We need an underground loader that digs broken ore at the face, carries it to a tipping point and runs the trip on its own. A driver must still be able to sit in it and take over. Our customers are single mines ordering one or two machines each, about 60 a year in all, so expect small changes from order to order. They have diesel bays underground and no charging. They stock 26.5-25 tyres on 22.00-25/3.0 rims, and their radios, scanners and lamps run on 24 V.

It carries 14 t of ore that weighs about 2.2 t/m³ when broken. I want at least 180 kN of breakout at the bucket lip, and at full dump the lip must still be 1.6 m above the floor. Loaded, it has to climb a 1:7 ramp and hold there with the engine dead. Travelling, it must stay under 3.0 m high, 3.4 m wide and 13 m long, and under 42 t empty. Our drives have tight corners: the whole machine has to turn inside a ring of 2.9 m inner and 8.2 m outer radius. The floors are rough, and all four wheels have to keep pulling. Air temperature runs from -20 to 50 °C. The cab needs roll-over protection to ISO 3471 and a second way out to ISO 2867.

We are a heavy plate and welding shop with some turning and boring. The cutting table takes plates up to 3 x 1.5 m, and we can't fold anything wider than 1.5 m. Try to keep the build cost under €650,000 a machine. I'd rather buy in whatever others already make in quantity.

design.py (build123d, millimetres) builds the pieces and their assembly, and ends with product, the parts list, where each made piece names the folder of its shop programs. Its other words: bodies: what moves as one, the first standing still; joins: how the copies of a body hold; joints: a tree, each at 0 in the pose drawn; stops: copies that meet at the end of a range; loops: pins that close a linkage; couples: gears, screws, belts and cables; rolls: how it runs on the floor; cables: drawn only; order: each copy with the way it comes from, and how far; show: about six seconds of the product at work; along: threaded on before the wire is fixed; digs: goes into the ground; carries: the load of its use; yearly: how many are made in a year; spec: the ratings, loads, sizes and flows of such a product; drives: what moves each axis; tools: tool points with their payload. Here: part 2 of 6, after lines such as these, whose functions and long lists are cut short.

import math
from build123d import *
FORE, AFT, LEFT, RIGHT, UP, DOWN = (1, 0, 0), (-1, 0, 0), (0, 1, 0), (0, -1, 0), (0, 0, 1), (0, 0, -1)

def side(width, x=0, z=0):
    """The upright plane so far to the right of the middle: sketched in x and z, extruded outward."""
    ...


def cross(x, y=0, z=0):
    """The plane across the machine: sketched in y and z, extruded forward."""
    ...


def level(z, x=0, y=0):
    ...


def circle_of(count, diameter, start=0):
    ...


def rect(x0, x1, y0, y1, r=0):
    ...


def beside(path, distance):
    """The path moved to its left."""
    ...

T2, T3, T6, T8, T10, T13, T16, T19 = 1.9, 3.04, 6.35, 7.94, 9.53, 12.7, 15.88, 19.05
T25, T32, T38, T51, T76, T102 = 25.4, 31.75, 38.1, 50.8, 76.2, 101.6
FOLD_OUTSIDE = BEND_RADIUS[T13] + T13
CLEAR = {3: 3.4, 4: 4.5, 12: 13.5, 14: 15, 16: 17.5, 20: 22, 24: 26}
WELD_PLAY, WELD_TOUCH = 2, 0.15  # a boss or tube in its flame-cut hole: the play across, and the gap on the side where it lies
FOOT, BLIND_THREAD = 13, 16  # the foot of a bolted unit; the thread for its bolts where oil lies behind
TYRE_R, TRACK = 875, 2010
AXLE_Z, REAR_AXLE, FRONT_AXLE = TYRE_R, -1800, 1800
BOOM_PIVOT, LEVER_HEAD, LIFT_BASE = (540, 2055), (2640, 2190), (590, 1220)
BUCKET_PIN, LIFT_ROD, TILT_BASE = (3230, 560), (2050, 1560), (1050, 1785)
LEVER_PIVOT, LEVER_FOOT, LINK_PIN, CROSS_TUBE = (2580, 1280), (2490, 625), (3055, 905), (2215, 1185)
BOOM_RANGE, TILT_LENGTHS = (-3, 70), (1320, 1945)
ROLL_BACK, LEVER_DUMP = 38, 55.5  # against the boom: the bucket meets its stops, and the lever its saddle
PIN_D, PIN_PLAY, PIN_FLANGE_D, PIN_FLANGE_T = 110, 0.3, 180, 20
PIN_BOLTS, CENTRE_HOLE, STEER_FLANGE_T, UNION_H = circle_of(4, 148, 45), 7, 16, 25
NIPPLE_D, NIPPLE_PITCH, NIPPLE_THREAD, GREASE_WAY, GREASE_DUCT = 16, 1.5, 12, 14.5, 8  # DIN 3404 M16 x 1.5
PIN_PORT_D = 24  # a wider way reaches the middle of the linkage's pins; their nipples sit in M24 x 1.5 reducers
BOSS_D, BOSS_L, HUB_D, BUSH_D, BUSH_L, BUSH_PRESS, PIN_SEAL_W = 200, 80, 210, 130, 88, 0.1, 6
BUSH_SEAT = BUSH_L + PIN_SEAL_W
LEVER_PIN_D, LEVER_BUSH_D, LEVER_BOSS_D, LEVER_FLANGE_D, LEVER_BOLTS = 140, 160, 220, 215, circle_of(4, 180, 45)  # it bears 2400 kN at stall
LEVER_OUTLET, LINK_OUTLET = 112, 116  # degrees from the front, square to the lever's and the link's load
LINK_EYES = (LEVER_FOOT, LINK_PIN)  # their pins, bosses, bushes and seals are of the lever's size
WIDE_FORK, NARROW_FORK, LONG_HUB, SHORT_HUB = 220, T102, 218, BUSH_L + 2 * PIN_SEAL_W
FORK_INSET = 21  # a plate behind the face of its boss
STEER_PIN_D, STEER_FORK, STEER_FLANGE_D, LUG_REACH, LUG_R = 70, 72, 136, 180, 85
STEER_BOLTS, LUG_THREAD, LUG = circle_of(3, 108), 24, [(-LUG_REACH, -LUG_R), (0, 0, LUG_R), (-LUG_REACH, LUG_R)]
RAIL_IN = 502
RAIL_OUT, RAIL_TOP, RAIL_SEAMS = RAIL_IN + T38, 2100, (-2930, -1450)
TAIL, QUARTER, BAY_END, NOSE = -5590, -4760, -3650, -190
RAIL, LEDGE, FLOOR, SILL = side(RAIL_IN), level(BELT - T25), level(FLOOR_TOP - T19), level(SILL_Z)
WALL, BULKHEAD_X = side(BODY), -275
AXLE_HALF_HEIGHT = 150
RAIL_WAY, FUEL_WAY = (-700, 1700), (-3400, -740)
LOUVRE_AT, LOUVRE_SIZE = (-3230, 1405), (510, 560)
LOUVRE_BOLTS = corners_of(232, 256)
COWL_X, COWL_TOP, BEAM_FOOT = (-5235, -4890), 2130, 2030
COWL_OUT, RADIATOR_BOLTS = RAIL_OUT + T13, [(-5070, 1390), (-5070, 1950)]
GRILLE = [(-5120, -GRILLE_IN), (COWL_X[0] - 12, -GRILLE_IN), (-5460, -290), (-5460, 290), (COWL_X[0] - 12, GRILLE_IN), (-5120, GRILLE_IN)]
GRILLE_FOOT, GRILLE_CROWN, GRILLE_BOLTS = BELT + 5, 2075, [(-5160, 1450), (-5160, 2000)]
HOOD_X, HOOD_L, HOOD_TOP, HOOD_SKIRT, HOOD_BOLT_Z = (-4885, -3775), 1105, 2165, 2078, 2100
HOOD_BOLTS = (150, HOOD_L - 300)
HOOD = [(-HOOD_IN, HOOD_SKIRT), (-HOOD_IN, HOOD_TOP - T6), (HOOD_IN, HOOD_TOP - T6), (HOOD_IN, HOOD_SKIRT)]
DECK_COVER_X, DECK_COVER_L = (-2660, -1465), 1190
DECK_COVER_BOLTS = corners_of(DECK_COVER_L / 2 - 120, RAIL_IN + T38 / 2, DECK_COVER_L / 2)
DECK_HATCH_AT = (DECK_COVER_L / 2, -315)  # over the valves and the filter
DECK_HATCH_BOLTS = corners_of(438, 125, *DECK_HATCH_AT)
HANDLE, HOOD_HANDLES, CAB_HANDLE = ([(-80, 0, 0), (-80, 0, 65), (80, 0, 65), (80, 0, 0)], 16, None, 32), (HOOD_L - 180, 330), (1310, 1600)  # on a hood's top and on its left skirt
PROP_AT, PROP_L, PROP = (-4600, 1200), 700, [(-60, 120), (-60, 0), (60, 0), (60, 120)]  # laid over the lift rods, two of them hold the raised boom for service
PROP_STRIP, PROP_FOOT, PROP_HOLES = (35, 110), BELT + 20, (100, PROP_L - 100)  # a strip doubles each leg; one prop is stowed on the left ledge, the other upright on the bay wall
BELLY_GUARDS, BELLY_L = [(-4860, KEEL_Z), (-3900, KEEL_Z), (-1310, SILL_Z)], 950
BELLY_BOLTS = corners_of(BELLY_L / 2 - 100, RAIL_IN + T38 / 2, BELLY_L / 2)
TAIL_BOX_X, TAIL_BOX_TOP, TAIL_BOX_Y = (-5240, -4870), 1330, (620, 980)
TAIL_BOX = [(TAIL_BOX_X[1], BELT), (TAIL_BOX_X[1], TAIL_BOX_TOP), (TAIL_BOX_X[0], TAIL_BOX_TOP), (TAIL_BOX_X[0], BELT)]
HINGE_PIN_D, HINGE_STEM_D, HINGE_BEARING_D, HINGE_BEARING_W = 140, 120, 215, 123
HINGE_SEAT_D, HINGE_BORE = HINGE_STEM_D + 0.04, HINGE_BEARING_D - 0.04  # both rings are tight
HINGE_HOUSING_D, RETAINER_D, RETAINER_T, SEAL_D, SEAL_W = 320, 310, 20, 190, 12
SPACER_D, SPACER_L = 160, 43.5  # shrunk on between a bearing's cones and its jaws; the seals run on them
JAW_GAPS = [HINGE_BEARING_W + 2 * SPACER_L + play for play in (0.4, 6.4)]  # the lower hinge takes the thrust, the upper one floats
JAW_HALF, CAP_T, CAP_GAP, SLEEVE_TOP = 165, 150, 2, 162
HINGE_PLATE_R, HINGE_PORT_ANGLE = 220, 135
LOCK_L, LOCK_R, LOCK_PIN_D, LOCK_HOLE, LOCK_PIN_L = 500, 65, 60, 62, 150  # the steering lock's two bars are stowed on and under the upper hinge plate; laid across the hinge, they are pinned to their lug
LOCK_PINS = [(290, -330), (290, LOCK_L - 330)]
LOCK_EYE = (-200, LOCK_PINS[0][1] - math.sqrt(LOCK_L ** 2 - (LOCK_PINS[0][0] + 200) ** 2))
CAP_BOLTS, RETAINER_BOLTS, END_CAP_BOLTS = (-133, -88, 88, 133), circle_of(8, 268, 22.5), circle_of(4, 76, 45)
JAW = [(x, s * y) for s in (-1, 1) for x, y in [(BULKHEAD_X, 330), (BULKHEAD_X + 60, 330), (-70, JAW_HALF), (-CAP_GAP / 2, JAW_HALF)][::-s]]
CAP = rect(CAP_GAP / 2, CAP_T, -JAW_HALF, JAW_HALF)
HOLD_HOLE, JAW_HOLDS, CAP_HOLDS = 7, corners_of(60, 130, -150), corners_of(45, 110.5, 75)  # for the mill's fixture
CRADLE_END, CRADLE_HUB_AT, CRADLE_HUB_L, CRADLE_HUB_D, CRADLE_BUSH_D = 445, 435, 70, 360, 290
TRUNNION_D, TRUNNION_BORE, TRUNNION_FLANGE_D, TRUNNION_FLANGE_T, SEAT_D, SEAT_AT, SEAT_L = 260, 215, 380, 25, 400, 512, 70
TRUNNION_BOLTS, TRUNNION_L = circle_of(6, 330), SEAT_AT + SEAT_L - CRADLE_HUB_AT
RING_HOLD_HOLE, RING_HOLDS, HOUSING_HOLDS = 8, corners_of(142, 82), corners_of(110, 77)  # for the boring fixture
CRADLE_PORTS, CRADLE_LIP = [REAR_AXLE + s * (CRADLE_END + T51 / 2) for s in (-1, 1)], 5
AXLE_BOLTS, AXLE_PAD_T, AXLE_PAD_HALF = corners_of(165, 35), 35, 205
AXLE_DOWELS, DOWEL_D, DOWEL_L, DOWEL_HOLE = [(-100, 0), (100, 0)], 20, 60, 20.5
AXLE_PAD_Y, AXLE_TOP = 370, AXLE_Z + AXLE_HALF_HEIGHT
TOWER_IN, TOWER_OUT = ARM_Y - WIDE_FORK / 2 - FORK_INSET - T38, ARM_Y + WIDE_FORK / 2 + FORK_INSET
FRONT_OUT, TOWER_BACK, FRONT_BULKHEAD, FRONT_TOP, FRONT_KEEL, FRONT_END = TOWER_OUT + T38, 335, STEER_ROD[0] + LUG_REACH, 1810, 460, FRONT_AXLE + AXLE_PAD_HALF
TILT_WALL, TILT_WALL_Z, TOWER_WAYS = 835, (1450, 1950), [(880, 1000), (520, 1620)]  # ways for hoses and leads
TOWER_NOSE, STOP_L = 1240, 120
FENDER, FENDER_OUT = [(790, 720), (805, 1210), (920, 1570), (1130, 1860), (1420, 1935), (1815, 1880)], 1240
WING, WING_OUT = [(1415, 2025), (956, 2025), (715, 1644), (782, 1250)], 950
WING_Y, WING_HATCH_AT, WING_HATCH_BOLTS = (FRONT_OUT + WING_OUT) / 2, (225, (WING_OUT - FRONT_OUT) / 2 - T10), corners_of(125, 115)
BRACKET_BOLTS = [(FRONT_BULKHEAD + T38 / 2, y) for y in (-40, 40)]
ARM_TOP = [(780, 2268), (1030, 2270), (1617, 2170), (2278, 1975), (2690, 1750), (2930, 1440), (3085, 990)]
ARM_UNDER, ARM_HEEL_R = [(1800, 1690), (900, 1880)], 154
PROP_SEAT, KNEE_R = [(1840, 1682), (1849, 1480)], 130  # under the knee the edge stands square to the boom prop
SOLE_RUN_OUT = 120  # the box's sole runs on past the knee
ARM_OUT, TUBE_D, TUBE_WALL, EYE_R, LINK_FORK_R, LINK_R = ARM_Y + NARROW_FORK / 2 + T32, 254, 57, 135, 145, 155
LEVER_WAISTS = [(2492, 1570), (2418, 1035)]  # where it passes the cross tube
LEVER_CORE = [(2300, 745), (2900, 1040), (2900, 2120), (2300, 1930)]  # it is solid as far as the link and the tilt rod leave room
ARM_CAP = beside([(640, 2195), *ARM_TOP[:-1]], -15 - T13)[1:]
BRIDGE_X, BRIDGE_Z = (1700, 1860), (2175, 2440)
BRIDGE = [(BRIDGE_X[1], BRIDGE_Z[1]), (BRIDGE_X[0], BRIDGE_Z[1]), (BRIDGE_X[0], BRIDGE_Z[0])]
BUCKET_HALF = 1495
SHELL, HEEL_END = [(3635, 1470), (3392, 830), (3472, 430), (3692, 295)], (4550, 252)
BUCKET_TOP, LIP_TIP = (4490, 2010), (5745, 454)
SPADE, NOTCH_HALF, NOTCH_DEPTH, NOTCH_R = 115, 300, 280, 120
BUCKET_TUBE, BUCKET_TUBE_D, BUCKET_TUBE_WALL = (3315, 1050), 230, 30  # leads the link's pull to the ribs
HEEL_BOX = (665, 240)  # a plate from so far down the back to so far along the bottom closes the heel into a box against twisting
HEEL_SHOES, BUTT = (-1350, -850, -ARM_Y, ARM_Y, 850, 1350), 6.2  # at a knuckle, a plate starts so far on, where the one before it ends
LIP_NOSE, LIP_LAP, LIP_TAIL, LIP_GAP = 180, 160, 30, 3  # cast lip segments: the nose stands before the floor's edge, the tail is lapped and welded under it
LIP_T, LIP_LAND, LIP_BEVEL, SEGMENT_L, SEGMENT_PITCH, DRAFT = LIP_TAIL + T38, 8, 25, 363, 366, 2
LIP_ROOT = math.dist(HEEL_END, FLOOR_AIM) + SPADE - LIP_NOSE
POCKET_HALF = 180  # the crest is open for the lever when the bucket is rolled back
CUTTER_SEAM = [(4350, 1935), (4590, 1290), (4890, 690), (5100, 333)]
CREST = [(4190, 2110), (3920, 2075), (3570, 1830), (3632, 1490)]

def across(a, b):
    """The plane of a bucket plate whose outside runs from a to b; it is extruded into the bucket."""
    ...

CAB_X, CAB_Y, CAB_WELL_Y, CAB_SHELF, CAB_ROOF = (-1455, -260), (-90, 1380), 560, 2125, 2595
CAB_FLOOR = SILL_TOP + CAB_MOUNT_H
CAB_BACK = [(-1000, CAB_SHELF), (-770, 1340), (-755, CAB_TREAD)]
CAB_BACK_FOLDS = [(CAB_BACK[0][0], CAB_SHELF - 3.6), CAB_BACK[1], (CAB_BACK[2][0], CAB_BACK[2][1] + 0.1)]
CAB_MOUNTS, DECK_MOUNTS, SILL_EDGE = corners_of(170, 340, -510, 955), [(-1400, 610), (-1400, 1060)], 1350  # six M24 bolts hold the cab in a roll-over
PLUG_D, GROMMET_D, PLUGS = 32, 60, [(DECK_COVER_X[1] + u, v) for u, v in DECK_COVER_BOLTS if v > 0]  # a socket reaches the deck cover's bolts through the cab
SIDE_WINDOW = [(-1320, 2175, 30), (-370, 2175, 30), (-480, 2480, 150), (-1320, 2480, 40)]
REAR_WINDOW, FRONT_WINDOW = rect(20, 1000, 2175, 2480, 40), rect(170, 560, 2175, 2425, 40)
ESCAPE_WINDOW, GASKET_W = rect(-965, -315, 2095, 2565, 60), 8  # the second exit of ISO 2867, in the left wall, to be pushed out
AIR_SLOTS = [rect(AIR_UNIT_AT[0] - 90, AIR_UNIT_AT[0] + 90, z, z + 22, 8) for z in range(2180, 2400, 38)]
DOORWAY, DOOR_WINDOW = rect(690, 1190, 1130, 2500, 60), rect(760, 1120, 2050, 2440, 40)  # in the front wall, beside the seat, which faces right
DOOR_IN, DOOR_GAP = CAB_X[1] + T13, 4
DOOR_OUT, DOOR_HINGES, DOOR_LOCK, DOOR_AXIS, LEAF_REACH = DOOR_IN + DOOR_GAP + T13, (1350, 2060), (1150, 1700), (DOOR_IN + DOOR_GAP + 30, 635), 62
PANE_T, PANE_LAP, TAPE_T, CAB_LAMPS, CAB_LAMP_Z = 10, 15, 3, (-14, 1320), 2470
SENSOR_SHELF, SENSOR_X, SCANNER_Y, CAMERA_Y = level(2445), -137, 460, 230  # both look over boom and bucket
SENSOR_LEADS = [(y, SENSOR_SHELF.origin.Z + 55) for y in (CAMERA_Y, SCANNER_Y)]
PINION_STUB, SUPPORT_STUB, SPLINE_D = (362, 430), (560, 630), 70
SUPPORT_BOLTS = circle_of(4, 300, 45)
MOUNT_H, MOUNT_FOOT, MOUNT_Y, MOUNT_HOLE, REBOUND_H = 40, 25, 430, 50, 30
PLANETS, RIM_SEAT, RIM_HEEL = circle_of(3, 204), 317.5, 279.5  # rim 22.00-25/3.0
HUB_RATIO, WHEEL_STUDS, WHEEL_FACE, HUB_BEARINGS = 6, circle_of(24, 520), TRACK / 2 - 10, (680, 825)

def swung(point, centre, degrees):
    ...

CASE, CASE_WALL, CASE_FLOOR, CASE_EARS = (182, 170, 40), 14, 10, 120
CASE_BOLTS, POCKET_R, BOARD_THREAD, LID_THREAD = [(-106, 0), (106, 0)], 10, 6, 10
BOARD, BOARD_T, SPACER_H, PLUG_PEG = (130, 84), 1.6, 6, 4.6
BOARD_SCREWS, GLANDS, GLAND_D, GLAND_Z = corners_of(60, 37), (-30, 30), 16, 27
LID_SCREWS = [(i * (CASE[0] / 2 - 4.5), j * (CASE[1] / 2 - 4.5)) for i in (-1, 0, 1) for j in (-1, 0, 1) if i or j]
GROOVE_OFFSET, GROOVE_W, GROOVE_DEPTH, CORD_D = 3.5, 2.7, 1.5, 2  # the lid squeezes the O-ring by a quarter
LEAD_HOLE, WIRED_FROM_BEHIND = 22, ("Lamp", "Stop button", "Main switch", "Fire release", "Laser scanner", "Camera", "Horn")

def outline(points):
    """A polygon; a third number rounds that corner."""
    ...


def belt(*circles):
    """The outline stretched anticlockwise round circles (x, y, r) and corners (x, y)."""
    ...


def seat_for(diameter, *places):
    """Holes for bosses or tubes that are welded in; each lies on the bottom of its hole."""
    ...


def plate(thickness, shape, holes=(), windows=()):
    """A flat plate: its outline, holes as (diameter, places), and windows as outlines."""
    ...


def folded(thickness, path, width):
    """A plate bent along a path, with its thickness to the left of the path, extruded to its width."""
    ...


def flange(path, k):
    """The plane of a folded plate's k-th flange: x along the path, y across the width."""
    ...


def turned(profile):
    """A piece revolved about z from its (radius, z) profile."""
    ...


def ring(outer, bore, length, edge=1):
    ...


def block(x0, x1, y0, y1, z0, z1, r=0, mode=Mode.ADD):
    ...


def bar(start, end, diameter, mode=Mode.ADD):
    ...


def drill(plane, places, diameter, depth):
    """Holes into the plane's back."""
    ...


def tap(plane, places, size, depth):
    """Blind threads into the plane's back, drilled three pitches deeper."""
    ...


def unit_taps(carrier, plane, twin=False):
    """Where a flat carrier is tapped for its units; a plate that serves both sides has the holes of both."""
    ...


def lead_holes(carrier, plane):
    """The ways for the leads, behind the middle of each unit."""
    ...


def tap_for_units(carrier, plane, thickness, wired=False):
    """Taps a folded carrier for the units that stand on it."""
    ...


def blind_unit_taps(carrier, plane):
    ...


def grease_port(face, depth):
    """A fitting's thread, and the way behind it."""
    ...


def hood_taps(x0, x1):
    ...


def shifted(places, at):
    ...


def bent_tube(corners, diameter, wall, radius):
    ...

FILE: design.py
def make_hood_beam():
    seam, low, top = RAIL_SEAMS[0], BEAM_FOOT, HOOD_TOP - 30
    return plate(T19, [(COWL_X[1] - 60, low + 20), (BAY_END, low + 20), (BAY_END, low), (seam, low), (seam, top), (COWL_X[1] + 5, top), (COWL_X[1] + 5, COWL_TOP), (COWL_X[1] - 60, COWL_TOP)], [hood_taps(TAIL, seam), unit_taps("Hood beam", RAIL, True)])


def make_hood():
    with BuildPart() as part:
        add(folded(T6, HOOD, HOOD_L))
        for u in HOOD_BOLTS:
            bar((-COWL_OUT, HOOD_BOLT_Z, u), (COWL_OUT, HOOD_BOLT_Z, u), CLEAR[12], Mode.SUBTRACT)
    return part.part


def round_the_hatch(a, b, r):
    x, y = DECK_HATCH_AT
    return rect(x - a, x + a, y - b, y + b, r)


def make_deck_cover():
    return plate(T8, rect(0, DECK_COVER_L, -RAIL_OUT, RAIL_OUT, 20), [(CLEAR[12], DECK_COVER_BOLTS), (12, DECK_HATCH_BOLTS)], [round_the_hatch(415, 155, 40)])


def make_deck_hatch():
    x, y = DECK_HATCH_AT
    return plate(T6, round_the_hatch(460, 180, 20), [(CLEAR[12], DECK_HATCH_BOLTS)], [rect(x + u - 16, x + u + 16, y - 55, y + 55, 14) for u in (-300, 300)])


def make_handle():
    return bent_tube(*HANDLE)


def make_boom_prop():
    with BuildPart() as part:
        add(folded(T10, PROP, PROP_L))
        for u in PROP_HOLES:
            bar((0, 0, u), (0, T10, u), CLEAR[12], Mode.SUBTRACT)
    return part.part


def make_prop_strip():
    return plate(T10, rect(*PROP_STRIP, 0, PROP_L))


def make_belly_guard():
    return plate(T16, rect(0, BELLY_L, -RAIL_OUT - 5, RAIL_OUT + 5, 30), [(CLEAR[16], BELLY_BOLTS), (60, [(BELLY_L / 2, 0)])])


def make_grille():
    height, drop, rows = COWL_TOP - GRILLE_FOOT, COWL_TOP - GRILLE_CROWN, 13
    with BuildPart() as part:
        add(folded(T8, GRILLE, height))
        for k in (1, 2, 3):
            length = math.dist(GRILLE[k], GRILLE[k + 1])
            with BuildSketch(flange(GRILLE, k)):
                with Locations((length / 2, 500)), GridLocations(0, 70, 1, rows):
                    RectangleRounded(length - 100, 44, 10)
                if k != 2:
                    slope = [(20, height), (length - 20, height - drop), (length + 40, height - drop), (length + 40, height + 1), (20, height + 1)]
                    add(outline(slope if k == 1 else [(length - u, v) for u, v in slope]))
            extrude(amount=40, both=True, mode=Mode.SUBTRACT)
        block(-5500, -5440, -300, 300, height - drop, height, mode=Mode.SUBTRACT)
        for x, z in GRILLE_BOLTS:
            bar((x, -600, z - GRILLE_FOOT), (x, 600, z - GRILLE_FOOT), CLEAR[12], Mode.SUBTRACT)
    return part.part


def make_louvre_panel():
    w, h = LOUVRE_SIZE
    return plate(T6, rect(-w / 2, w / 2, -h / 2, h / 2, 25), [(CLEAR[12], LOUVRE_BOLTS)], [rect(50 - w / 2, w / 2 - 50, 52 * k - 16, 52 * k + 16, 8) for k in range(-4, 5)])


def make_tail_box():
    with BuildPart() as part:
        add(folded(T13, TAIL_BOX, TAIL_BOX_Y[1] - TAIL_BOX_Y[0]))
        tap_for_units("Tail box", side(TAIL_BOX_Y[0]), T13, wired=True)
    return part.part


def make_tail_box_end():
    return plate(T13, [TAIL_BOX[0], (*TAIL_BOX[1], FOLD_OUTSIDE), (*TAIL_BOX[2], FOLD_OUTSIDE), TAIL_BOX[3]], [unit_taps("Tail box end", WALL, True), lead_holes("Tail box end", WALL)])


# ---------------------------------------------------------------- steering hinge and cradle

def make_hinge_jaw():
    with BuildPart() as part:
        add(plate(T51, JAW, [(HINGE_PIN_D, [(0, 0)]), (HOLD_HOLE, JAW_HOLDS)]))
        tap(cross(-CAP_GAP / 2, 0, T51 / 2), [(y, 0) for y in CAP_BOLTS], 20, 35)
    return part.part


def make_hinge_cap():
    with BuildPart() as part:
        add(plate(T51, CAP, [(HINGE_PIN_D, [(0, 0)]), (HOLD_HOLE, CAP_HOLDS)]))
        drill(cross(CAP_T, 0, T51 / 2), [(y, 0) for y in CAP_BOLTS], CLEAR[20], CAP_T)
    return part.part


def hinge_port(radius, z):
    """The face on which grease goes in, toward the groove between the bearing's cups."""
    way = Vector(FORE).rotate(Axis.Z, HINGE_PORT_ANGLE)
    return Plane(way * radius + Vector(0, 0, z), UP, way)


def make_hinge_plate():
    with BuildPart() as part:
        add(plate(T51, belt((FRONT_BULKHEAD, 480), (0, 0, HINGE_PLATE_R), (FRONT_BULKHEAD, -480)), [seat_for(HINGE_HOUSING_D, (0, 0)), (LOCK_HOLE, LOCK_PINS)]))
        grease_port(hinge_port(HINGE_PLATE_R, T51 / 2), HINGE_PLATE_R - HINGE_HOUSING_D / 2 + 2)
    return part.part


def make_hinge_housing():
    with BuildPart() as part:
        add(ring(HINGE_HOUSING_D, HINGE_BORE, HINGE_BEARING_W - T2))
        drill(level(HINGE_BEARING_W), RETAINER_BOLTS, CLEAR[16], HINGE_BEARING_W)
        drill(level(HINGE_BEARING_W), HOUSING_HOLDS, RING_HOLD_HOLE, HINGE_BEARING_W)
        drill(hinge_port(HINGE_HOUSING_D / 2, HINGE_BEARING_W / 2), [(0, 0)], GREASE_DUCT, HINGE_HOUSING_D / 2)
    return part.part


def make_retainer_shim():
    return plate(T2, Circle(RETAINER_D / 2 - 1), [(HINGE_BEARING_D + 2, [(0, 0)]), (CLEAR[16], RETAINER_BOLTS)])


def make_retainer():
    o, b, s, t, floor = RETAINER_D / 2, SPACER_D / 2 + 8, SEAL_D / 2, RETAINER_T, RETAINER_T - SEAL_W - 3
    with BuildPart() as part:
        add(turned([(b, 0), (o - 1, 0), (o, 1), (o, t - 1), (o - 1, t), (s + 1, t), (s, t - 1), (s, floor), (b, floor)]))
        drill(level(t), RETAINER_BOLTS, CLEAR[16], t)
    return part.part


def relief(r, z, way):
    """Where the grinding wheel runs out, toward a shoulder at z."""
    return [(r, z - 6 * way), (r - 0.6, z - 3 * way), (r - 0.6, z, 0.8)][::way]


def make_hinge_pin():
    big, stem, top, seat, low = HINGE_PIN_D / 2, HINGE_SEAT_D / 2, SLEEVE_TOP - T2, -HINGE_BEARING_W / 2, -JAW_GAPS[0] / 2 - T51
    with BuildPart() as part:
        add(turned([(0, low), (big - 1, low), (big, low + 1), (big, seat - 1), (big - 1, seat), *relief(stem, seat, -1), (stem, top - 2), (stem - 2, top), (CENTRE_HOLE * math.tan(math.radians(30)), top), (0, top - CENTRE_HOLE)]))
        tap(level(top), END_CAP_BOLTS, 16, 36)
    return part.part


def make_hinge_sleeve():
    return ring(HINGE_PIN_D, HINGE_SEAT_D + 0.1, SLEEVE_TOP - HINGE_BEARING_W / 2)


def make_hinge_spacer():
    return ring(SPACER_D, HINGE_PIN_D - BUSH_PRESS, SPACER_L)


def make_hinge_shim():
    return plate(T2, Circle(HINGE_STEM_D / 2 - 3), [(CLEAR[16], END_CAP_BOLTS)])


def make_hinge_end_cap():
    return plate(T13, Circle(HINGE_PIN_D / 2 - 1), [(CLEAR[16], END_CAP_BOLTS)])


def make_encoder_bracket():
    return plate(T13, rect(-70, FRONT_BULKHEAD + T38 + 5, -65, 65, 20), [(CLEAR[12], BRACKET_BOLTS), unit_taps("Encoder bracket", level(FRONT_TOP))])


def make_steering_lug():
    with BuildPart() as part:
        add(plate(T51, belt(*LUG), [(STEER_PIN_D + PIN_PLAY, [(0, 0)])]))
        tap(level(T51), STEER_BOLTS, 12, LUG_THREAD)
    return part.part


def grease_outlet(radius, length, angle=90):
    """The face where grease leaves a pin: at mid-length, on the side that bending leaves unstressed."""
    way = Vector(FORE).rotate(Axis.Z, angle)
    return Plane(way * radius + Vector(0, 0, -length / 2), UP, way)


def flanged_pin(diameter, length, flange_d, flange_t, bolts, size, port=PIN_PORT_D, outlet=90):
    r, f = diameter / 2, flange_d / 2
    with BuildPart() as part:
        add(turned([(0, CENTRE_HOLE - length), (CENTRE_HOLE * math.tan(math.radians(30)), -length), (r - 3, -length), (r, 3 - length), *relief(r, 0, 1), (f - 1, 0), (f, 1), (f, flange_t - 1), (f - 1, flange_t), (0, flange_t)]))
        drill(level(flange_t), bolts, CLEAR[size], flange_t)
        way, end = (port - NIPPLE_PITCH) / 2, -length / 2 - GREASE_DUCT
        add(turned([(0, flange_t), (port / 2, flange_t), (port / 2, flange_t - NIPPLE_THREAD), (way, flange_t - NIPPLE_THREAD), (way, end), (0, end - 0.6 * way)]), mode=Mode.SUBTRACT)
        drill(grease_outlet(r, length, outlet), [(0, 0)], GREASE_DUCT, r)
    return part.part


def make_steering_pin():
    return flanged_pin(STEER_PIN_D, STEER_FORK + 2 * T51, STEER_FLANGE_D, STEER_FLANGE_T, STEER_BOLTS, 12, NIPPLE_D)


def cradle_port(radius, start):
    """The face on which grease goes in from above, on a piece that starts so far from the axle."""
    return Plane((0, radius, CRADLE_END + T51 / 2 - start), FORE, LEFT)


def make_cradle_end():
    top = AXLE_HALF_HEIGHT + T102
    with BuildPart() as part:
        add(plate(T51, belt((0, 0, 235), (440, 100), (440, top), (-440, top), (-440, 100)), [seat_for(CRADLE_HUB_D, (0, 0))]))
        grease_port(cradle_port(top, CRADLE_END), top - CRADLE_HUB_D / 2 + 2)
    return part.part


def make_cradle_beam():
    with BuildPart() as part:
        add(plate(T102, rect(-CRADLE_END, CRADLE_END, -70, 70), [(DOWEL_HOLE, AXLE_DOWELS)]))
        tap(Plane((0, 0, 0), FORE, DOWN), AXLE_BOLTS, 24, 54)
    return part.part


def make_cradle_hub():
    o, b, length = CRADLE_HUB_D / 2, CRADLE_BUSH_D / 2, CRADLE_HUB_L
    with BuildPart() as part:
        add(turned([(b - 6, 0), (o - 1, 0), (o, 1), (o, length - 1), (o - 1, length), (b + 1, length), (b, length - 1), (b, CRADLE_LIP), (b - 7, CRADLE_LIP), (b - 7, 1)]))
        drill(cradle_port(o, CRADLE_HUB_AT), [(0, 0)], GREASE_DUCT, o)
        drill(level(length), RING_HOLDS, RING_HOLD_HOLE, length)
    return part.part


def make_cradle_bush():
    with BuildPart() as part:
        add(ring(CRADLE_BUSH_D + BUSH_PRESS, TRUNNION_D + 0.4, CRADLE_HUB_L - CRADLE_LIP))
        drill(cradle_port(CRADLE_BUSH_D / 2 + 1, CRADLE_HUB_AT + CRADLE_LIP), [(0, 0)], GREASE_DUCT, CRADLE_BUSH_D / 2)
    return part.part


def make_thrust_washer():
    return plate(T6, Circle(CRADLE_HUB_D / 2), [(TRUNNION_D + 1, [(0, 0)])])


def make_trunnion_seat():
    with BuildPart() as part:
        add(ring(SEAT_D, TRUNNION_D + PIN_PLAY, SEAT_L))
        tap(level(SEAT_L), TRUNNION_BOLTS, 16, 28)
        drill(level(SEAT_L), RING_HOLDS, RING_HOLD_HOLE, SEAT_L)
    return part.part


def make_trunnion():
    r, b, f, t, length = TRUNNION_D / 2, TRUNNION_BORE / 2, TRUNNION_FLANGE_D / 2, TRUNNION_FLANGE_T, TRUNNION_L
    with BuildPart() as part:
        add(turned([(b, -length), (r - 3, -length), (r, 3 - length), *relief(r, 0, 1), (f - 1, 0), (f, 1), (f, t - 1), (f - 1, t), (b, t)]))
        drill(level(t), TRUNNION_BOLTS, CLEAR[16], t)
    return part.part


# ---------------------------------------------------------------- pins, bosses and bushes of the linkage

def make_fork_boss():
    with BuildPart() as part:
        add(ring(BOSS_D, PIN_D + PIN_PLAY, BOSS_L))
        tap(level(BOSS_L), PIN_BOLTS, 16, 30)
    return part.part


def twin_hub(outer, seat):
    """A hub for two bushes and their seals; grease enters at the shoulder between them."""
    o, b, far, length = outer / 2, seat / 2, LONG_HUB - BUSH_SEAT, LONG_HUB
    return turned([(b + 1, 0), (o - 1, 0), (o, 1), (o, length - 1), (o - 1, length), (b + 1, length), (b, length - 1), (b, far), (b - 5, far), (b - 5, BUSH_SEAT), (b, BUSH_SEAT), (b, 1)])


def make_long_hub():
    return twin_hub(HUB_D, BUSH_D)


def make_lever_hub():
    return twin_hub(LEVER_BOSS_D, LEVER_BUSH_D)


def make_lever_boss():
    with BuildPart() as part:
        add(ring(LEVER_BOSS_D, LEVER_PIN_D + PIN_PLAY, BOSS_L))
        tap(level(BOSS_L), LEVER_BOLTS, 16, 30)
    return part.part


def make_lever_bush():
    return ring(LEVER_BUSH_D + BUSH_PRESS, LEVER_PIN_D + PIN_PLAY, BUSH_L)


def make_lever_pin():
    return flanged_pin(LEVER_PIN_D, WIDE_FORK + 2 * BOSS_L, LEVER_FLANGE_D, PIN_FLANGE_T, LEVER_BOLTS, 16, outlet=LEVER_OUTLET)


def make_link_pin():
    return flanged_pin(LEVER_PIN_D, NARROW_FORK + 2 * BOSS_L, LEVER_FLANGE_D, PIN_FLANGE_T, LEVER_BOLTS, 16, outlet=LINK_OUTLET)


def make_short_hub():
    return ring(LEVER_BOSS_D, LEVER_BUSH_D, SHORT_HUB)


def make_bush():
    return ring(BUSH_D + BUSH_PRESS, PIN_D + PIN_PLAY, BUSH_L)


def make_long_pin():
    return flanged_pin(PIN_D, WIDE_FORK + 2 * BOSS_L, PIN_FLANGE_D, PIN_FLANGE_T, PIN_BOLTS, 16)


def make_short_pin():
    return flanged_pin(PIN_D, NARROW_FORK + 2 * BOSS_L, PIN_FLANGE_D, PIN_FLANGE_T, PIN_BOLTS, 16)


def bosses(*places):
    return seat_for(BOSS_D, *places)


def hubs(*places):
    return seat_for(HUB_D, *places)


LEVER_HOLE = seat_for(LEVER_BOSS_D, LEVER_PIVOT)


# ---------------------------------------------------------------- front frame

def make_outer_tower():
    return plate(T38, belt((TOWER_BACK, 620), (500, FRONT_KEEL), (1400, FRONT_KEEL), (1560, AXLE_TOP), (FRONT_END, AXLE_TOP), (FRONT_END, TOWER_NOSE), (1000, 1780), (*BOOM_PIVOT, 150), (TOWER_BACK, 1750)),
                 [bosses(BOOM_PIVOT, LIFT_BASE), (75, [(540, 1620)])])  # the small hole gives sight of the lift hoses


def make_inner_tower():
    back, front = FRONT_BULKHEAD + T38, TILT_WALL + T76 + 12
    return plate(T38, belt((back, 620), (560, FRONT_KEEL), (1400, FRONT_KEEL), (1560, AXLE_TOP), (FRONT_END, AXLE_TOP), (FRONT_END, TOWER_NOSE), (front, 1700), (front, 2010), (*BOOM_PIVOT, 150), (back, FRONT_TOP + 30)),
                 [bosses(BOOM_PIVOT, LIFT_BASE), (130, TOWER_WAYS)])


def make_front_bulkhead():
    with BuildPart() as part:
        add(plate(T38, rect(-TOWER_OUT, TOWER_OUT, 530, FRONT_TOP), [(230, [(0, AXLE_Z)]), (16, shifted(SUPPORT_BOLTS, (0, AXLE_Z))), unit_taps("Front bulkhead", cross(0))], [rect(-200, 200, 1080, 1230, 50)]))
        tap(Plane((0, FRONT_TOP, T38 / 2), FORE, LEFT), [(y, 0) for x, y in BRACKET_BOLTS], 12, 28)
    return part.part


def make_front_belly():
    return plate(T19, rect(500, 1330, -FRONT_OUT, FRONT_OUT))


def make_axle_pad():
    return plate(T51, rect(-AXLE_PAD_HALF, AXLE_PAD_HALF, AXLE_PAD_Y - TOWER_OUT, AXLE_PAD_Y - TOWER_IN - T38), [(24, AXLE_BOLTS), (DOWEL_HOLE, AXLE_DOWELS)])


def edge_toward(circle, corner, way, start):
    """STOP_L of the edge that runs from a corner to a circle (x, z, r) on one side of it, starting so far from the corner."""
    reach = Vector(circle[:2]) - Vector(corner)
    along = reach.normalized().rotate(Axis.Z, way * math.degrees(math.asin(circle[2] / reach.length)))
    return [tuple(Vector(corner) + along * u)[:2] for u in (start, start + STOP_L)]


BOOM_REST = [swung(p, BOOM_PIVOT, BOOM_RANGE[0]) for p in edge_toward((*CROSS_TUBE, ARM_HEEL_R), ARM_UNDER[0], -1, 430)]
BUCKET_STOP = [swung(p, BUCKET_PIN, -ROLL_BACK) for p in edge_toward((*ARM_TOP[-1], 0), ARM_TOP[-2], 1, 250)]
LEVER_STOP = [swung(p, LEVER_PIVOT, LEVER_DUMP) for p in edge_toward((*LEVER_HEAD, EYE_R), LEVER_WAISTS[0], 1, 10)]


def stop_block(thickness):
    """It spans a fork, between two towers or two ribs."""
    half = WIDE_FORK / 2 + FORK_INSET
    return plate(thickness, rect(0, STOP_L, -half, half))


def make_boom_rest():
    return stop_block(T76)


def make_lock_lug():
    return plate(T51, belt((BULKHEAD_X, -RAIL_IN), (NOSE, -RAIL_IN), (*LOCK_EYE, LOCK_R), (BULKHEAD_X, LOCK_PINS[0][1])), [(LOCK_HOLE, [LOCK_EYE])])


def make_lock_bar():
    return plate(T38, belt(*[(*p, LOCK_R) for p in LOCK_PINS]), [(LOCK_HOLE, LOCK_PINS)])


def make_tilt_wall():
    with BuildPart() as part:
        add(plate(T76, rect(-TOWER_IN, TOWER_IN, *TILT_WALL_Z)))
        blind_unit_taps("Tilt wall", cross(TILT_WALL))
    return part.part


def make_tilt_lug():
    x = TILT_WALL + T76
    return plate(T38, belt((x, TILT_WALL_Z[0] + 15), (*TILT_BASE, EYE_R), (x, TILT_WALL_Z[1] - 5)), [bosses(TILT_BASE)])


def make_pin_guard():
    x, z = LIFT_BASE
    return plate(T38, [(x - 160, z + 210), (x - 160, z - 160, 140), (x + 150, z - 160, 140), (x + 150, z + 210)], windows=[[(x - 125, z + 175, 20), (x - 125, z - 125, 115), (x + 120, z - 125, 115), (x + 120, z + 175, 20)]])


def make_skid_plate():
    return plate(T25, [(410, 600), (520, FRONT_KEEL + 10), (760, FRONT_KEEL + 10), (700, 740, 60), (410, 770, 30)])


def make_fender():
    return folded(T13, FENDER, FENDER_OUT - FRONT_OUT)


def make_fender_lip():
    return plate(T13, [*[(*p, 50 * (0 < n < len(FENDER) - 1)) for n, p in enumerate(beside(FENDER, T13))], *beside(FENDER, -35)[::-1]])


def make_wing_cheek():
    back = beside(FENDER, T13)
    return plate(T10, [(back[4][0], WING[0][1]), (*WING[1], FOLD_OUTSIDE), (*WING[2], FOLD_OUTSIDE), *back[1:5]])


def make_wing_cover():
    with BuildPart() as part:
        add(folded(T13, WING, WING_OUT - FRONT_OUT - 2 * T10))
        tap_for_units("Wing cover", side(FRONT_OUT + T10), T13)
        slope = Plane(flange(WING, 1).location * Pos(*WING_HATCH_AT))
        drill(slope, WING_HATCH_BOLTS, 12, T13 + 1)
        with BuildSketch(slope):
            RectangleRounded(200, 180, 20)
        extrude(amount=-T13 - 1, mode=Mode.SUBTRACT)
    return part.part


def make_wing_hatch():
    return plate(T6, rect(-145, 145, -135, 135, 15), [(CLEAR[12], WING_HATCH_BOLTS)])


def make_fender_foot():
    back = FENDER[0][0] - 11
    return plate(T13, [(600, -FRONT_OUT), (600, -FRONT_OUT - 15), (back - 15, -1120), (back, -1120), (back, -FRONT_OUT)])


# ---------------------------------------------------------------- boom, lever and link

def make_arm_plate():
    heel = (*CROSS_TUBE, ARM_HEEL_R)
    with BuildSketch() as shape:
        add(belt((*BOOM_PIVOT, 150), ARM_UNDER[1], *PROP_SEAT, edge_toward(heel, ARM_UNDER[0], -1, 410)[0], heel, (2830, 820), *ARM_TOP[::-1]))
        fillet(shape.vertices().sort_by_distance((*PROP_SEAT[0], 0))[0], KNEE_R)
    return plate(T32, shape.sketch, [hubs(BOOM_PIVOT), bosses(LIFT_ROD), LEVER_HOLE, seat_for(TUBE_D, CROSS_TUBE)])  # the lever's pin goes in through its open hole


def make_arm_cap():
    return folded(T13, ARM_CAP, NARROW_FORK)


def make_arm_sole():
    a, b = beside(ARM_UNDER[::-1], 15)
    return plate(T13, rect(0, math.dist(a, b) + SOLE_RUN_OUT, -NARROW_FORK / 2, NARROW_FORK / 2))


def make_arm_nose():
    return plate(T102, belt((2720, 1100), (2650, 900), (*BUCKET_PIN, 157), (3110, 880), (2990, 1220)), [hubs(BUCKET_PIN)])


def make_cross_tube():
    return plate(2 * (ARM_OUT + 15), Circle(TUBE_D / 2), [(TUBE_D - 2 * TUBE_WALL, [(0, 0)])])


def make_lever_lug():
    return plate(T38, belt((*CROSS_TUBE, 160), (*LEVER_PIVOT, 175)), [LEVER_HOLE, seat_for(TUBE_D, CROSS_TUBE)])


def make_lever_saddle():
    """It sits on the cross tube, and stops the lever at full dump."""
    x, z = CROSS_TUBE
    ends = [swung((x + TUBE_D / 2 + 25, z), CROSS_TUBE, angle) for angle in (170, 45)]
    return plate(T102, [*LEVER_STOP, ends[0], CROSS_TUBE, ends[1]], [(TUBE_D + 2 * WELD_TOUCH, [CROSS_TUBE])])


def make_bridge_end():
    (a, b), top = BRIDGE_X, BRIDGE_Z[1]
    return plate(T13, [(a, 2040), (b, 1995), (b, top, 25), (a, top, 50)])


def make_lamp_bridge():
    with BuildPart() as part:
        add(folded(T13, BRIDGE, 2 * ARM_OUT))
        tap_for_units("Lamp bridge", side(-ARM_OUT), T13, wired=True)
    return part.part


def lever_outline():
    return belt((*LEVER_FOOT, LINK_FORK_R), (*LEVER_PIVOT, 228), (*LEVER_HEAD, EYE_R), LEVER_WAISTS[0], (*LEVER_PIVOT, 180), LEVER_WAISTS[1])


def make_lever_plate():
    return plate(T51, lever_outline(), [bosses(LEVER_HEAD), seat_for(LEVER_BOSS_D, LEVER_FOOT), LEVER_HOLE])


def make_lever_core():
    return plate(T102, lever_outline() & outline(LEVER_CORE), [LEVER_HOLE])


def make_link():
    return plate(T76, belt((*LEVER_FOOT, LINK_R), (*LINK_PIN, LINK_R)), [seat_for(LEVER_BOSS_D, *LINK_EYES)])


# ---------------------------------------------------------------- bucket

def make_bucket_shell():
    return folded(T13, SHELL, BUCKET_HALF)


def make_bucket_roof():
    length, n = math.dist(BUCKET_TOP, SHELL[0]) - 7.7, NOTCH_HALF  # it butts against the shell
    return plate(T13, [(0, -BUCKET_HALF), (length, -BUCKET_HALF), (length, BUCKET_HALF), (0, BUCKET_HALF), (0, n), (NOTCH_DEPTH, n, NOTCH_R), (NOTCH_DEPTH, -n, NOTCH_R), (0, -n)])


def make_bucket_bottom():
    return plate(T25, rect(BUTT, math.dist(SHELL[-1], HEEL_END), -BUCKET_HALF, BUCKET_HALF))


def make_bucket_floor():
    return plate(T38, [(BUTT, -BUCKET_HALF), (LIP_ROOT - SPADE, -BUCKET_HALF), (LIP_ROOT, 0), (LIP_ROOT - SPADE, BUCKET_HALF), (BUTT, BUCKET_HALF)])


def make_lip_segment():
    slope = math.tan(math.radians(DRAFT))
    with BuildPart() as part:
        with BuildSketch():
            add(outline(rect(-SEGMENT_L / 2, SEGMENT_L / 2, -LIP_LAP, LIP_NOSE, 8)))
        extrude(amount=LIP_T, taper=DRAFT)
        with BuildSketch(cross(0)):
            add(outline([(LIP_NOSE, LIP_LAND), (LIP_NOSE, LIP_T), (LIP_NOSE - (LIP_T - LIP_LAND) / math.tan(math.radians(LIP_BEVEL)), LIP_T)]))
            add(outline([(-LIP_LAP, LIP_TAIL), (LIP_GAP, LIP_TAIL, LIP_GAP), (LIP_GAP + T38 * slope, LIP_T), (-LIP_LAP, LIP_T)]))
        extrude(amount=SEGMENT_L, both=True, mode=Mode.SUBTRACT)
    return part.part


BUCKET_SIDE = [*[(*p, 30) for p in beside([*SHELL, HEEL_END], -9)], *CUTTER_SEAM[::-1]]


def make_bucket_side():
    return plate(T19, BUCKET_SIDE)


def make_wear_strip():
    top = Vector(CUTTER_SEAM[2]) + (Vector(CUTTER_SEAM[3]) - Vector(CUTTER_SEAM[2])) / 4
    return plate(T13, [(3500, 430), (3700, 305, 30), (HEEL_END[0], HEEL_END[1] + 10), CUTTER_SEAM[3], (top.X, top.Y)])


def make_side_cutter():
    return plate(T32, [*CUTTER_SEAM, (LIP_TIP[0] + 10, LIP_TIP[1] - 8, 10), (BUCKET_TOP[0] + 20, BUCKET_TOP[1] + 25, 15)])


def inside(a, b, thickness, along):
    """A point on the inner face of the bucket plate that runs from a to b."""
    point = across(a, b).from_local_coords((along, 0, thickness))
    return (point.X, point.Z)


HEEL_PLATE = [inside(*SHELL[:2], T13, HEEL_BOX[0]), inside(SHELL[-1], HEEL_END, T25, HEEL_BOX[1])]

def make_heel_plate():
    return plate(T13, rect(0, math.dist(*HEEL_PLATE), -BUCKET_HALF, BUCKET_HALF))


def make_pin_rib():
    return plate(T38, belt((*BUCKET_PIN, 150), (3600, 300), *SHELL[::-1], (*BUCKET_TUBE, 135), (3195, 850)), [bosses(BUCKET_PIN)])


def make_bucket_stop():
    return stop_block(T51)


def make_link_lug():
    return plate(T38, belt((*LINK_PIN, LINK_FORK_R), (3416, 710), SHELL[1], SHELL[0]), [seat_for(LEVER_BOSS_D, LINK_PIN), seat_for(BUCKET_TUBE_D, BUCKET_TUBE)])


def make_bucket_tube():
    return plate(2 * TOWER_IN, Circle(BUCKET_TUBE_D / 2), [(BUCKET_TUBE_D - 2 * BUCKET_TUBE_WALL, [(0, 0)])])


def make_crest_cheek():
    roof = Vector(BUCKET_TOP) - Vector(SHELL[0])
    front = Vector(BUCKET_TOP) - roof.normalized() * NOTCH_DEPTH
    return plate(T19, [(front.X, front.Y), *CREST[:3], SHELL[0]])


def make_crest_plate():
    with BuildPart() as part:
        add(folded(T13, CREST, 2 * NOTCH_HALF))
        with BuildSketch(flange(CREST, 0).shift_origin((*CREST[0], NOTCH_HALF))):
            add(outline(rect(110, 1000, -POCKET_HALF, POCKET_HALF, 30)))
        extrude(amount=1000, both=True, mode=Mode.SUBTRACT)
    return part.part


def make_heel_shoe():
    return plate(T25, rect(60, math.dist(SHELL[-1], HEEL_END) - 20, -100, 100, 20))


# ---------------------------------------------------------------- cab

def make_cab_floor():
    return plate(T25, rect(CAB_BACK[-1][0], CAB_X[1], CAB_WELL_Y, CAB_Y[1]), [(MOUNT_HOLE, CAB_MOUNTS), unit_taps("Cab floor", level(CAB_FLOOR))])


def make_cab_back():
    with BuildPart() as part:
        add(folded(T13, CAB_BACK_FOLDS, CAB_Y[1] - CAB_WELL_Y))
        tap_for_units("Cab back", side(-CAB_Y[1]), T13)
    return part.part


def make_cab_well_wall():
    return plate(T13, [(CAB_BACK[2][0], CAB_FLOOR), (CAB_X[1], CAB_FLOOR), (CAB_X[1], CAB_SHELF), *CAB_BACK[:2]], [unit_taps("Cab well wall", WALL), (GROMMET_D, [RAIL_WAY])])


def make_cab_shelf():
    (a, b), (c, d), x = CAB_X, CAB_Y, CAB_BACK[0][0] + T13
    return plate(T13, [(a, c), (b, c), (b, CAB_WELL_Y), (x, CAB_WELL_Y, 20), (x, d), (a, d)], [unit_taps("Cab shelf", level(CAB_SHELF)), (MOUNT_HOLE, DECK_MOUNTS), (PLUG_D, PLUGS)])


def make_cab_right_wall():
    return plate(T13, rect(*CAB_X, CAB_SHELF, CAB_ROOF), windows=[SIDE_WINDOW])


def make_cab_left_wall():
    return plate(T13, [(CAB_BACK[2][0] - 20, CAB_FLOOR), (CAB_X[1], CAB_FLOOR), (CAB_X[1], CAB_ROOF), (CAB_X[0], CAB_ROOF), (CAB_X[0], CAB_SHELF), (CAB_BACK[0][0] - 15, CAB_SHELF), (CAB_BACK[1][0] - 15, CAB_BACK[1][1])],
                 windows=[ESCAPE_WINDOW, *AIR_SLOTS])


def make_cab_rear():
    return plate(T13, rect(CAB_Y[0] - T13, CAB_Y[1] + T13, CAB_SHELF, CAB_ROOF), windows=[REAR_WINDOW])


def make_cab_front():
    (a, b), well = CAB_Y, CAB_WELL_Y - T13
    return plate(T13, [(well, CAB_FLOOR), (b + T13, CAB_FLOOR), (b + T13, CAB_ROOF), (a - T13, CAB_ROOF), (a - T13, CAB_SHELF), (well, CAB_SHELF, 15)],
                 [unit_taps("Cab front", cross(0)), lead_holes("Cab front", cross(0)), (LEAD_HOLE, SENSOR_LEADS)], [FRONT_WINDOW, DOORWAY])


def make_cab_roof():
    return plate(T25, rect(CAB_X[0] - 28, CAB_X[1] + 28, CAB_Y[0] - 28, CAB_Y[1] + 28, 30))


def make_lamp_guard():
    x, z = DOOR_IN, CAB_LAMP_Z
    return plate(T13, [(x, z - 90), (x + 170, z - 90, 25), (x + 170, z + 90, 25), (x, z + 90)])


def make_sensor_shelf():
    near, far = CAMERA_Y - 110, SCANNER_Y + 110
    return plate(T13, [(DOOR_IN, near), (SENSOR_X + 62, near, 25), (SENSOR_X + 62, far, 25), (DOOR_IN, far)], [unit_taps("Sensor shelf", SENSOR_SHELF)])


def make_cab_door():
    y, z = DOOR_LOCK
    return plate(T13, rect(655, 1227, 1095, 2535, 50), [unit_taps("Cab door", cross(0))], [DOOR_WINDOW, rect(y - 13, y + 13, z - 13, z + 68, 5)])


# ---------------------------------------------------------------- control module

def make_module_housing():
    length, width, height = CASE
    with BuildPart() as part:
        add(plate(FOOT, rect(-CASE_EARS, CASE_EARS, -width / 2, width / 2), [(CLEAR[12], CASE_BOLTS)]))
        block(-length / 2, length / 2, -width / 2, width / 2, FOOT, height)
        with BuildSketch(level(CASE_FLOOR)):
            RectangleRounded(length - 2 * CASE_WALL, width - 2 * CASE_WALL, POCKET_R)
        extrude(amount=height, mode=Mode.SUBTRACT)
        tap(level(CASE_FLOOR), BOARD_SCREWS, 3, BOARD_THREAD)
        tap(level(height), LID_SCREWS, 4, LID_THREAD)
        drill(side(width / 2), [(x, GLAND_Z) for x in GLANDS], GLAND_D, CASE_WALL)
        add(Pos(0, 0, height - GROOVE_DEPTH) * plate(GROOVE_DEPTH, round_the_pocket(GROOVE_OFFSET + GROOVE_W / 2), windows=[round_the_pocket(GROOVE_OFFSET - GROOVE_W / 2)]), mode=Mode.SUBTRACT)
    return part.part


def round_the_pocket(distance):
    a, b = (size / 2 - CASE_WALL + distance for size in CASE[:2])
    return rect(-a, a, -b, b, POCKET_R + distance)


def make_module_lid():
    length, width, _ = CASE
    return plate(T3, rect(-length / 2, length / 2, -width / 2, width / 2, 3), [(CLEAR[4], LID_SCREWS)])


def make_control_board():
    length, width = BOARD
    return plate(BOARD_T, rect(-length / 2, length / 2, -width / 2, width / 2), [(3.2, BOARD_SCREWS), (3, [(x + u, PLUG_PEG - width / 2) for x in GLANDS for u in (-2.36, 2.36)])])


# ---------------------------------------------------------------- bought: wheels

def make_tyre():
    seat, heel, blocks = RIM_SEAT, RIM_HEEL, 24
    wall = [(seat, heel), (401, heel), (415, 312), (500, 336), (590, 343), (596, 349), (612, 349), (618, 345), (690, 343), (696, 348), (712, 347), (718, 340), (785, 330), (790, 335), (806, 332), (812, 324), (858, 300, 40), (TYRE_R, 190)]
    room = [(770, 0), (745, 235, 90), (590, 290), (420, 235), (seat, 200)]
    half = [*room[1:], *wall]
    with BuildPart() as part:
        add(turned([room[0], *half, *[(p[0], -p[1], *p[2:]) for p in half[::-1]]]))
        groove = Solid.make_box(120, 62, 330, Plane((0, -31, 0)))
        add([Rot(0, 0, 360 / blocks * (k + 0.25 * s)) * Pos(TYRE_R - 58, 0, 45 * s) * Rot(90 - 72 * s, 0, 0) * groove for k in range(blocks) for s in (-1, 1)], mode=Mode.SUBTRACT)
    return part.part


def make_rim():
    seat, heel, bore, lip = RIM_SEAT, RIM_HEEL, 300, 400
    edge = [(seat, heel), (lip, heel), (lip, 312, 12), (372, 312, 8), (360, 296), (335, 296), (335, 314, 6), (bore - 14, 314, 6), (bore - 14, 285), (bore, 270)]
    with BuildPart() as part:
        add(turned([*edge, (bore, 10), (226, 10), (226, -10), (bore, -10), *[(p[0], -p[1], *p[2:]) for p in edge[::-1]]]))
        drill(level(10), WHEEL_STUDS, CLEAR[24], 20)
    return part.part


def make_wheel_nut():
    with BuildPart() as part:
        add(hexagon(36, 21.5))
        bar((0, 0, 0), (0, 0, 21.5), 24, Mode.SUBTRACT)
    return part.part


# ---------------------------------------------------------------- bought: axles and hinge bearings. A wheel end's z is its distance from the machine's middle. Insides

def make_axle_housing():
    h = AXLE_HALF_HEIGHT
    with BuildPart() as part:
        Sphere(290, rotation=(0, 90, 0))
        block(-130, 130, -600, 600, -h, h, 20)
        add(Rot(0, 90, 0) * turned([(0, 150), (200, 150), (200, 230), (120, 330), (100, 330), (100, PINION_STUB[0] - 2), (0, PINION_STUB[0] - 2)]))
        spindle = turned([(0, 600), (200, 600), (200, 640), (108, 640), (108, HUB_BEARINGS[0]), (100, HUB_BEARINGS[0]), (100, 876), (85, 876), (85, 955), (106, 955), (106, 972), (0, 972)])  # it ends in the nut that sets the bearings
        for s in (-1, 1):
            block(-AXLE_PAD_HALF, AXLE_PAD_HALF, s * AXLE_PAD_Y - 70, s * AXLE_PAD_Y + 70, h - AXLE_PAD_T, h)
            drill(level(h, 0, s * AXLE_PAD_Y), AXLE_BOLTS, CLEAR[24], AXLE_PAD_T)
            drill(level(h, 0, s * AXLE_PAD_Y), AXLE_DOWELS, DOWEL_D, DOWEL_L / 2)
            add(Rot(90 * s, 0, 0) * spindle)
        Sphere(250, rotation=(0, 90, 0), mode=Mode.SUBTRACT)
        for s in (-1, 1):
            bar((0, s * 170, 0), (0, s * 260, 0), 240)  # the differential's bearings
            block(-85, 85, *sorted((s * 280, s * 570)), 50 - h, h - 50, mode=Mode.SUBTRACT)
        bar((0, -225.1, 0), (0, 225.1, 0), 140.1, Mode.SUBTRACT)
        bar((0, -975, 0), (0, 975, 0), 96, Mode.SUBTRACT)
        bar((0, 0, 0), (PINION_STUB[0], 0, 0), 90.1, Mode.SUBTRACT)
        bar((279.9, 0, 0), (320.1, 0, 0), 130.1, Mode.SUBTRACT)
    return part.part


def splined(x0, x1, play=0, mode=Mode.ADD):
    """A six-spline shaft along x, or with play its socket."""
    with BuildSketch(cross(x0)) as section:
        Circle(SPLINE_D / 2 - 4 + play)
        with PolarLocations(SPLINE_D / 2 - 5, 6):
            Rectangle(10 + 2 * play, 14 + 2 * play)
    extrude(section.sketch, amount=x1 - x0, mode=mode)


def make_bevel_pinion():
    with BuildPart() as part:
        add(Rot(0, 90, 0) * turned([(0, 145), (39, 145), (60.5, 225), (45, 235), (45, 280), (65, 280), (65, 320), (45, 320), (45, PINION_STUB[0]), (0, PINION_STUB[0])]))
        splined(*PINION_STUB)
    return part.part


def make_differential():
    return turned([(34.1, -225), (70, -225), (70, -140), (132, -90), (132, 37), (145, 40), (225, 61.5), (225, 95), (132, 95), (70, 140), (70, 225), (34.1, 225), (34.1, 70), (95, 60), (95, -60), (34.1, -70)])


def make_half_shaft():
    return turned([(0, 75), (34, 75), (34, 1080), (30, 1085), (34, 1095), (34, 1192), (0, 1192)])  # its end is the sun gear


def make_wheel_hub():
    a, b, face = *HUB_BEARINGS, WHEEL_FACE
    with BuildPart() as part:
        add(turned([(140, 660), (195, 660), (225, 720), (225, face - 35), (284, face - 35), (284, face), (225, face), (225, 1222, 10), (205, 1230), (95, 1230), (88, 1245), (0, 1245), (0, 1200),
                    (205, 1200), (205, 900), (180, b + 51), (140, b + 51), (140, b), (128, b), (128, a + 51), (140, a + 51)]))
        for x, y in WHEEL_STUDS:
            bar((x, y, face), (x, y, face + 50), 24)
        for x, y in PLANETS:
            bar((x, y, 1092), (x, y, 1200), 56)
        for x, y in circle_of(8, 360):
            add(Pos(x, y, 1230) * hexagon(24, 10))
    return part.part


def make_planet_gear():
    return ring(135, 56.1, 98, 2)


def make_ring_gear():
    return turned([(85, 876), (112, 876), (120, 900), (196, 905), (196, 1192), (170.5, 1192), (170.5, 1085), (176, 1085), (176, 930), (110, 930), (110, 955), (85, 955)])


def make_brake_piston():
    with BuildPart() as part:
        add(turned([(112, 965), (176, 965), (176, 998), (60, 998), (60, 975), (112, 975)]))
        for x, y in circle_of(8, 286):
            bar((x, y, 930), (x, y, 965), 44)  # the springs that apply it
    return part.part


def make_brake_plates():
    fins = [p for z in range(998, 1080, 18) for p in ((170, z), (60, z), (60, z + 8), (170, z + 8))]
    return turned([(176, 998), *fins[1:-1], (176, fins[-1][1])])


def make_brake_discs():
    fins = [p for z in range(1007, 1070, 18) for p in ((50, z - 0.5), (165, z - 0.5), (165, z + 8.5), (50, z + 8.5))]
    return turned([(34, 1000), (50, 1000), *fins, (50, 1076), (34, 1076)])


def make_face_seal():
    return turned([(108, 640), (165, 640), (165, 659.5), (139.5, 659.5), (139.5, 675), (108, 675)])


def make_hub_bearing_cone():
    return turned([(100, 0), (122, 0), (122, 6), (131.9, 6), (123.9, 45), (112, 45), (112, 51), (100, 51)])


def make_hub_bearing_cup():
    return turned([(133.2, 0), (140, 0), (140, 51), (122.8, 51)])


def make_hinge_bearing_cones():
    b, w = HINGE_STEM_D / 2, HINGE_BEARING_W / 2
    half = [(b + 12, 4), (b + 24.9, 4), (b + 37.9, w - 6), (b + 22, w - 6), (b + 22, w), (b, w)]
    return turned([*[(r, -z) for r, z in half[::-1]], *half])


def make_hinge_bearing_cup():
    o, b, w = HINGE_BEARING_D / 2, HINGE_STEM_D / 2, HINGE_BEARING_W / 2
    return turned([(o, -w), (o, w), (b + 38, w), (b + 38, w - 6), (b + 25, 4), (b + 25, -4), (b + 38, 6 - w), (b + 38, -w)])


def lip_seal(bore, outer, width):
    b, o, t = bore / 2, outer / 2, width / 4
    return turned([(b, 0), (o, 0), (o, width), (o - t, width), (o - t, t), (b + t + 1, t), (b + t, width - t), (b, width - t)])
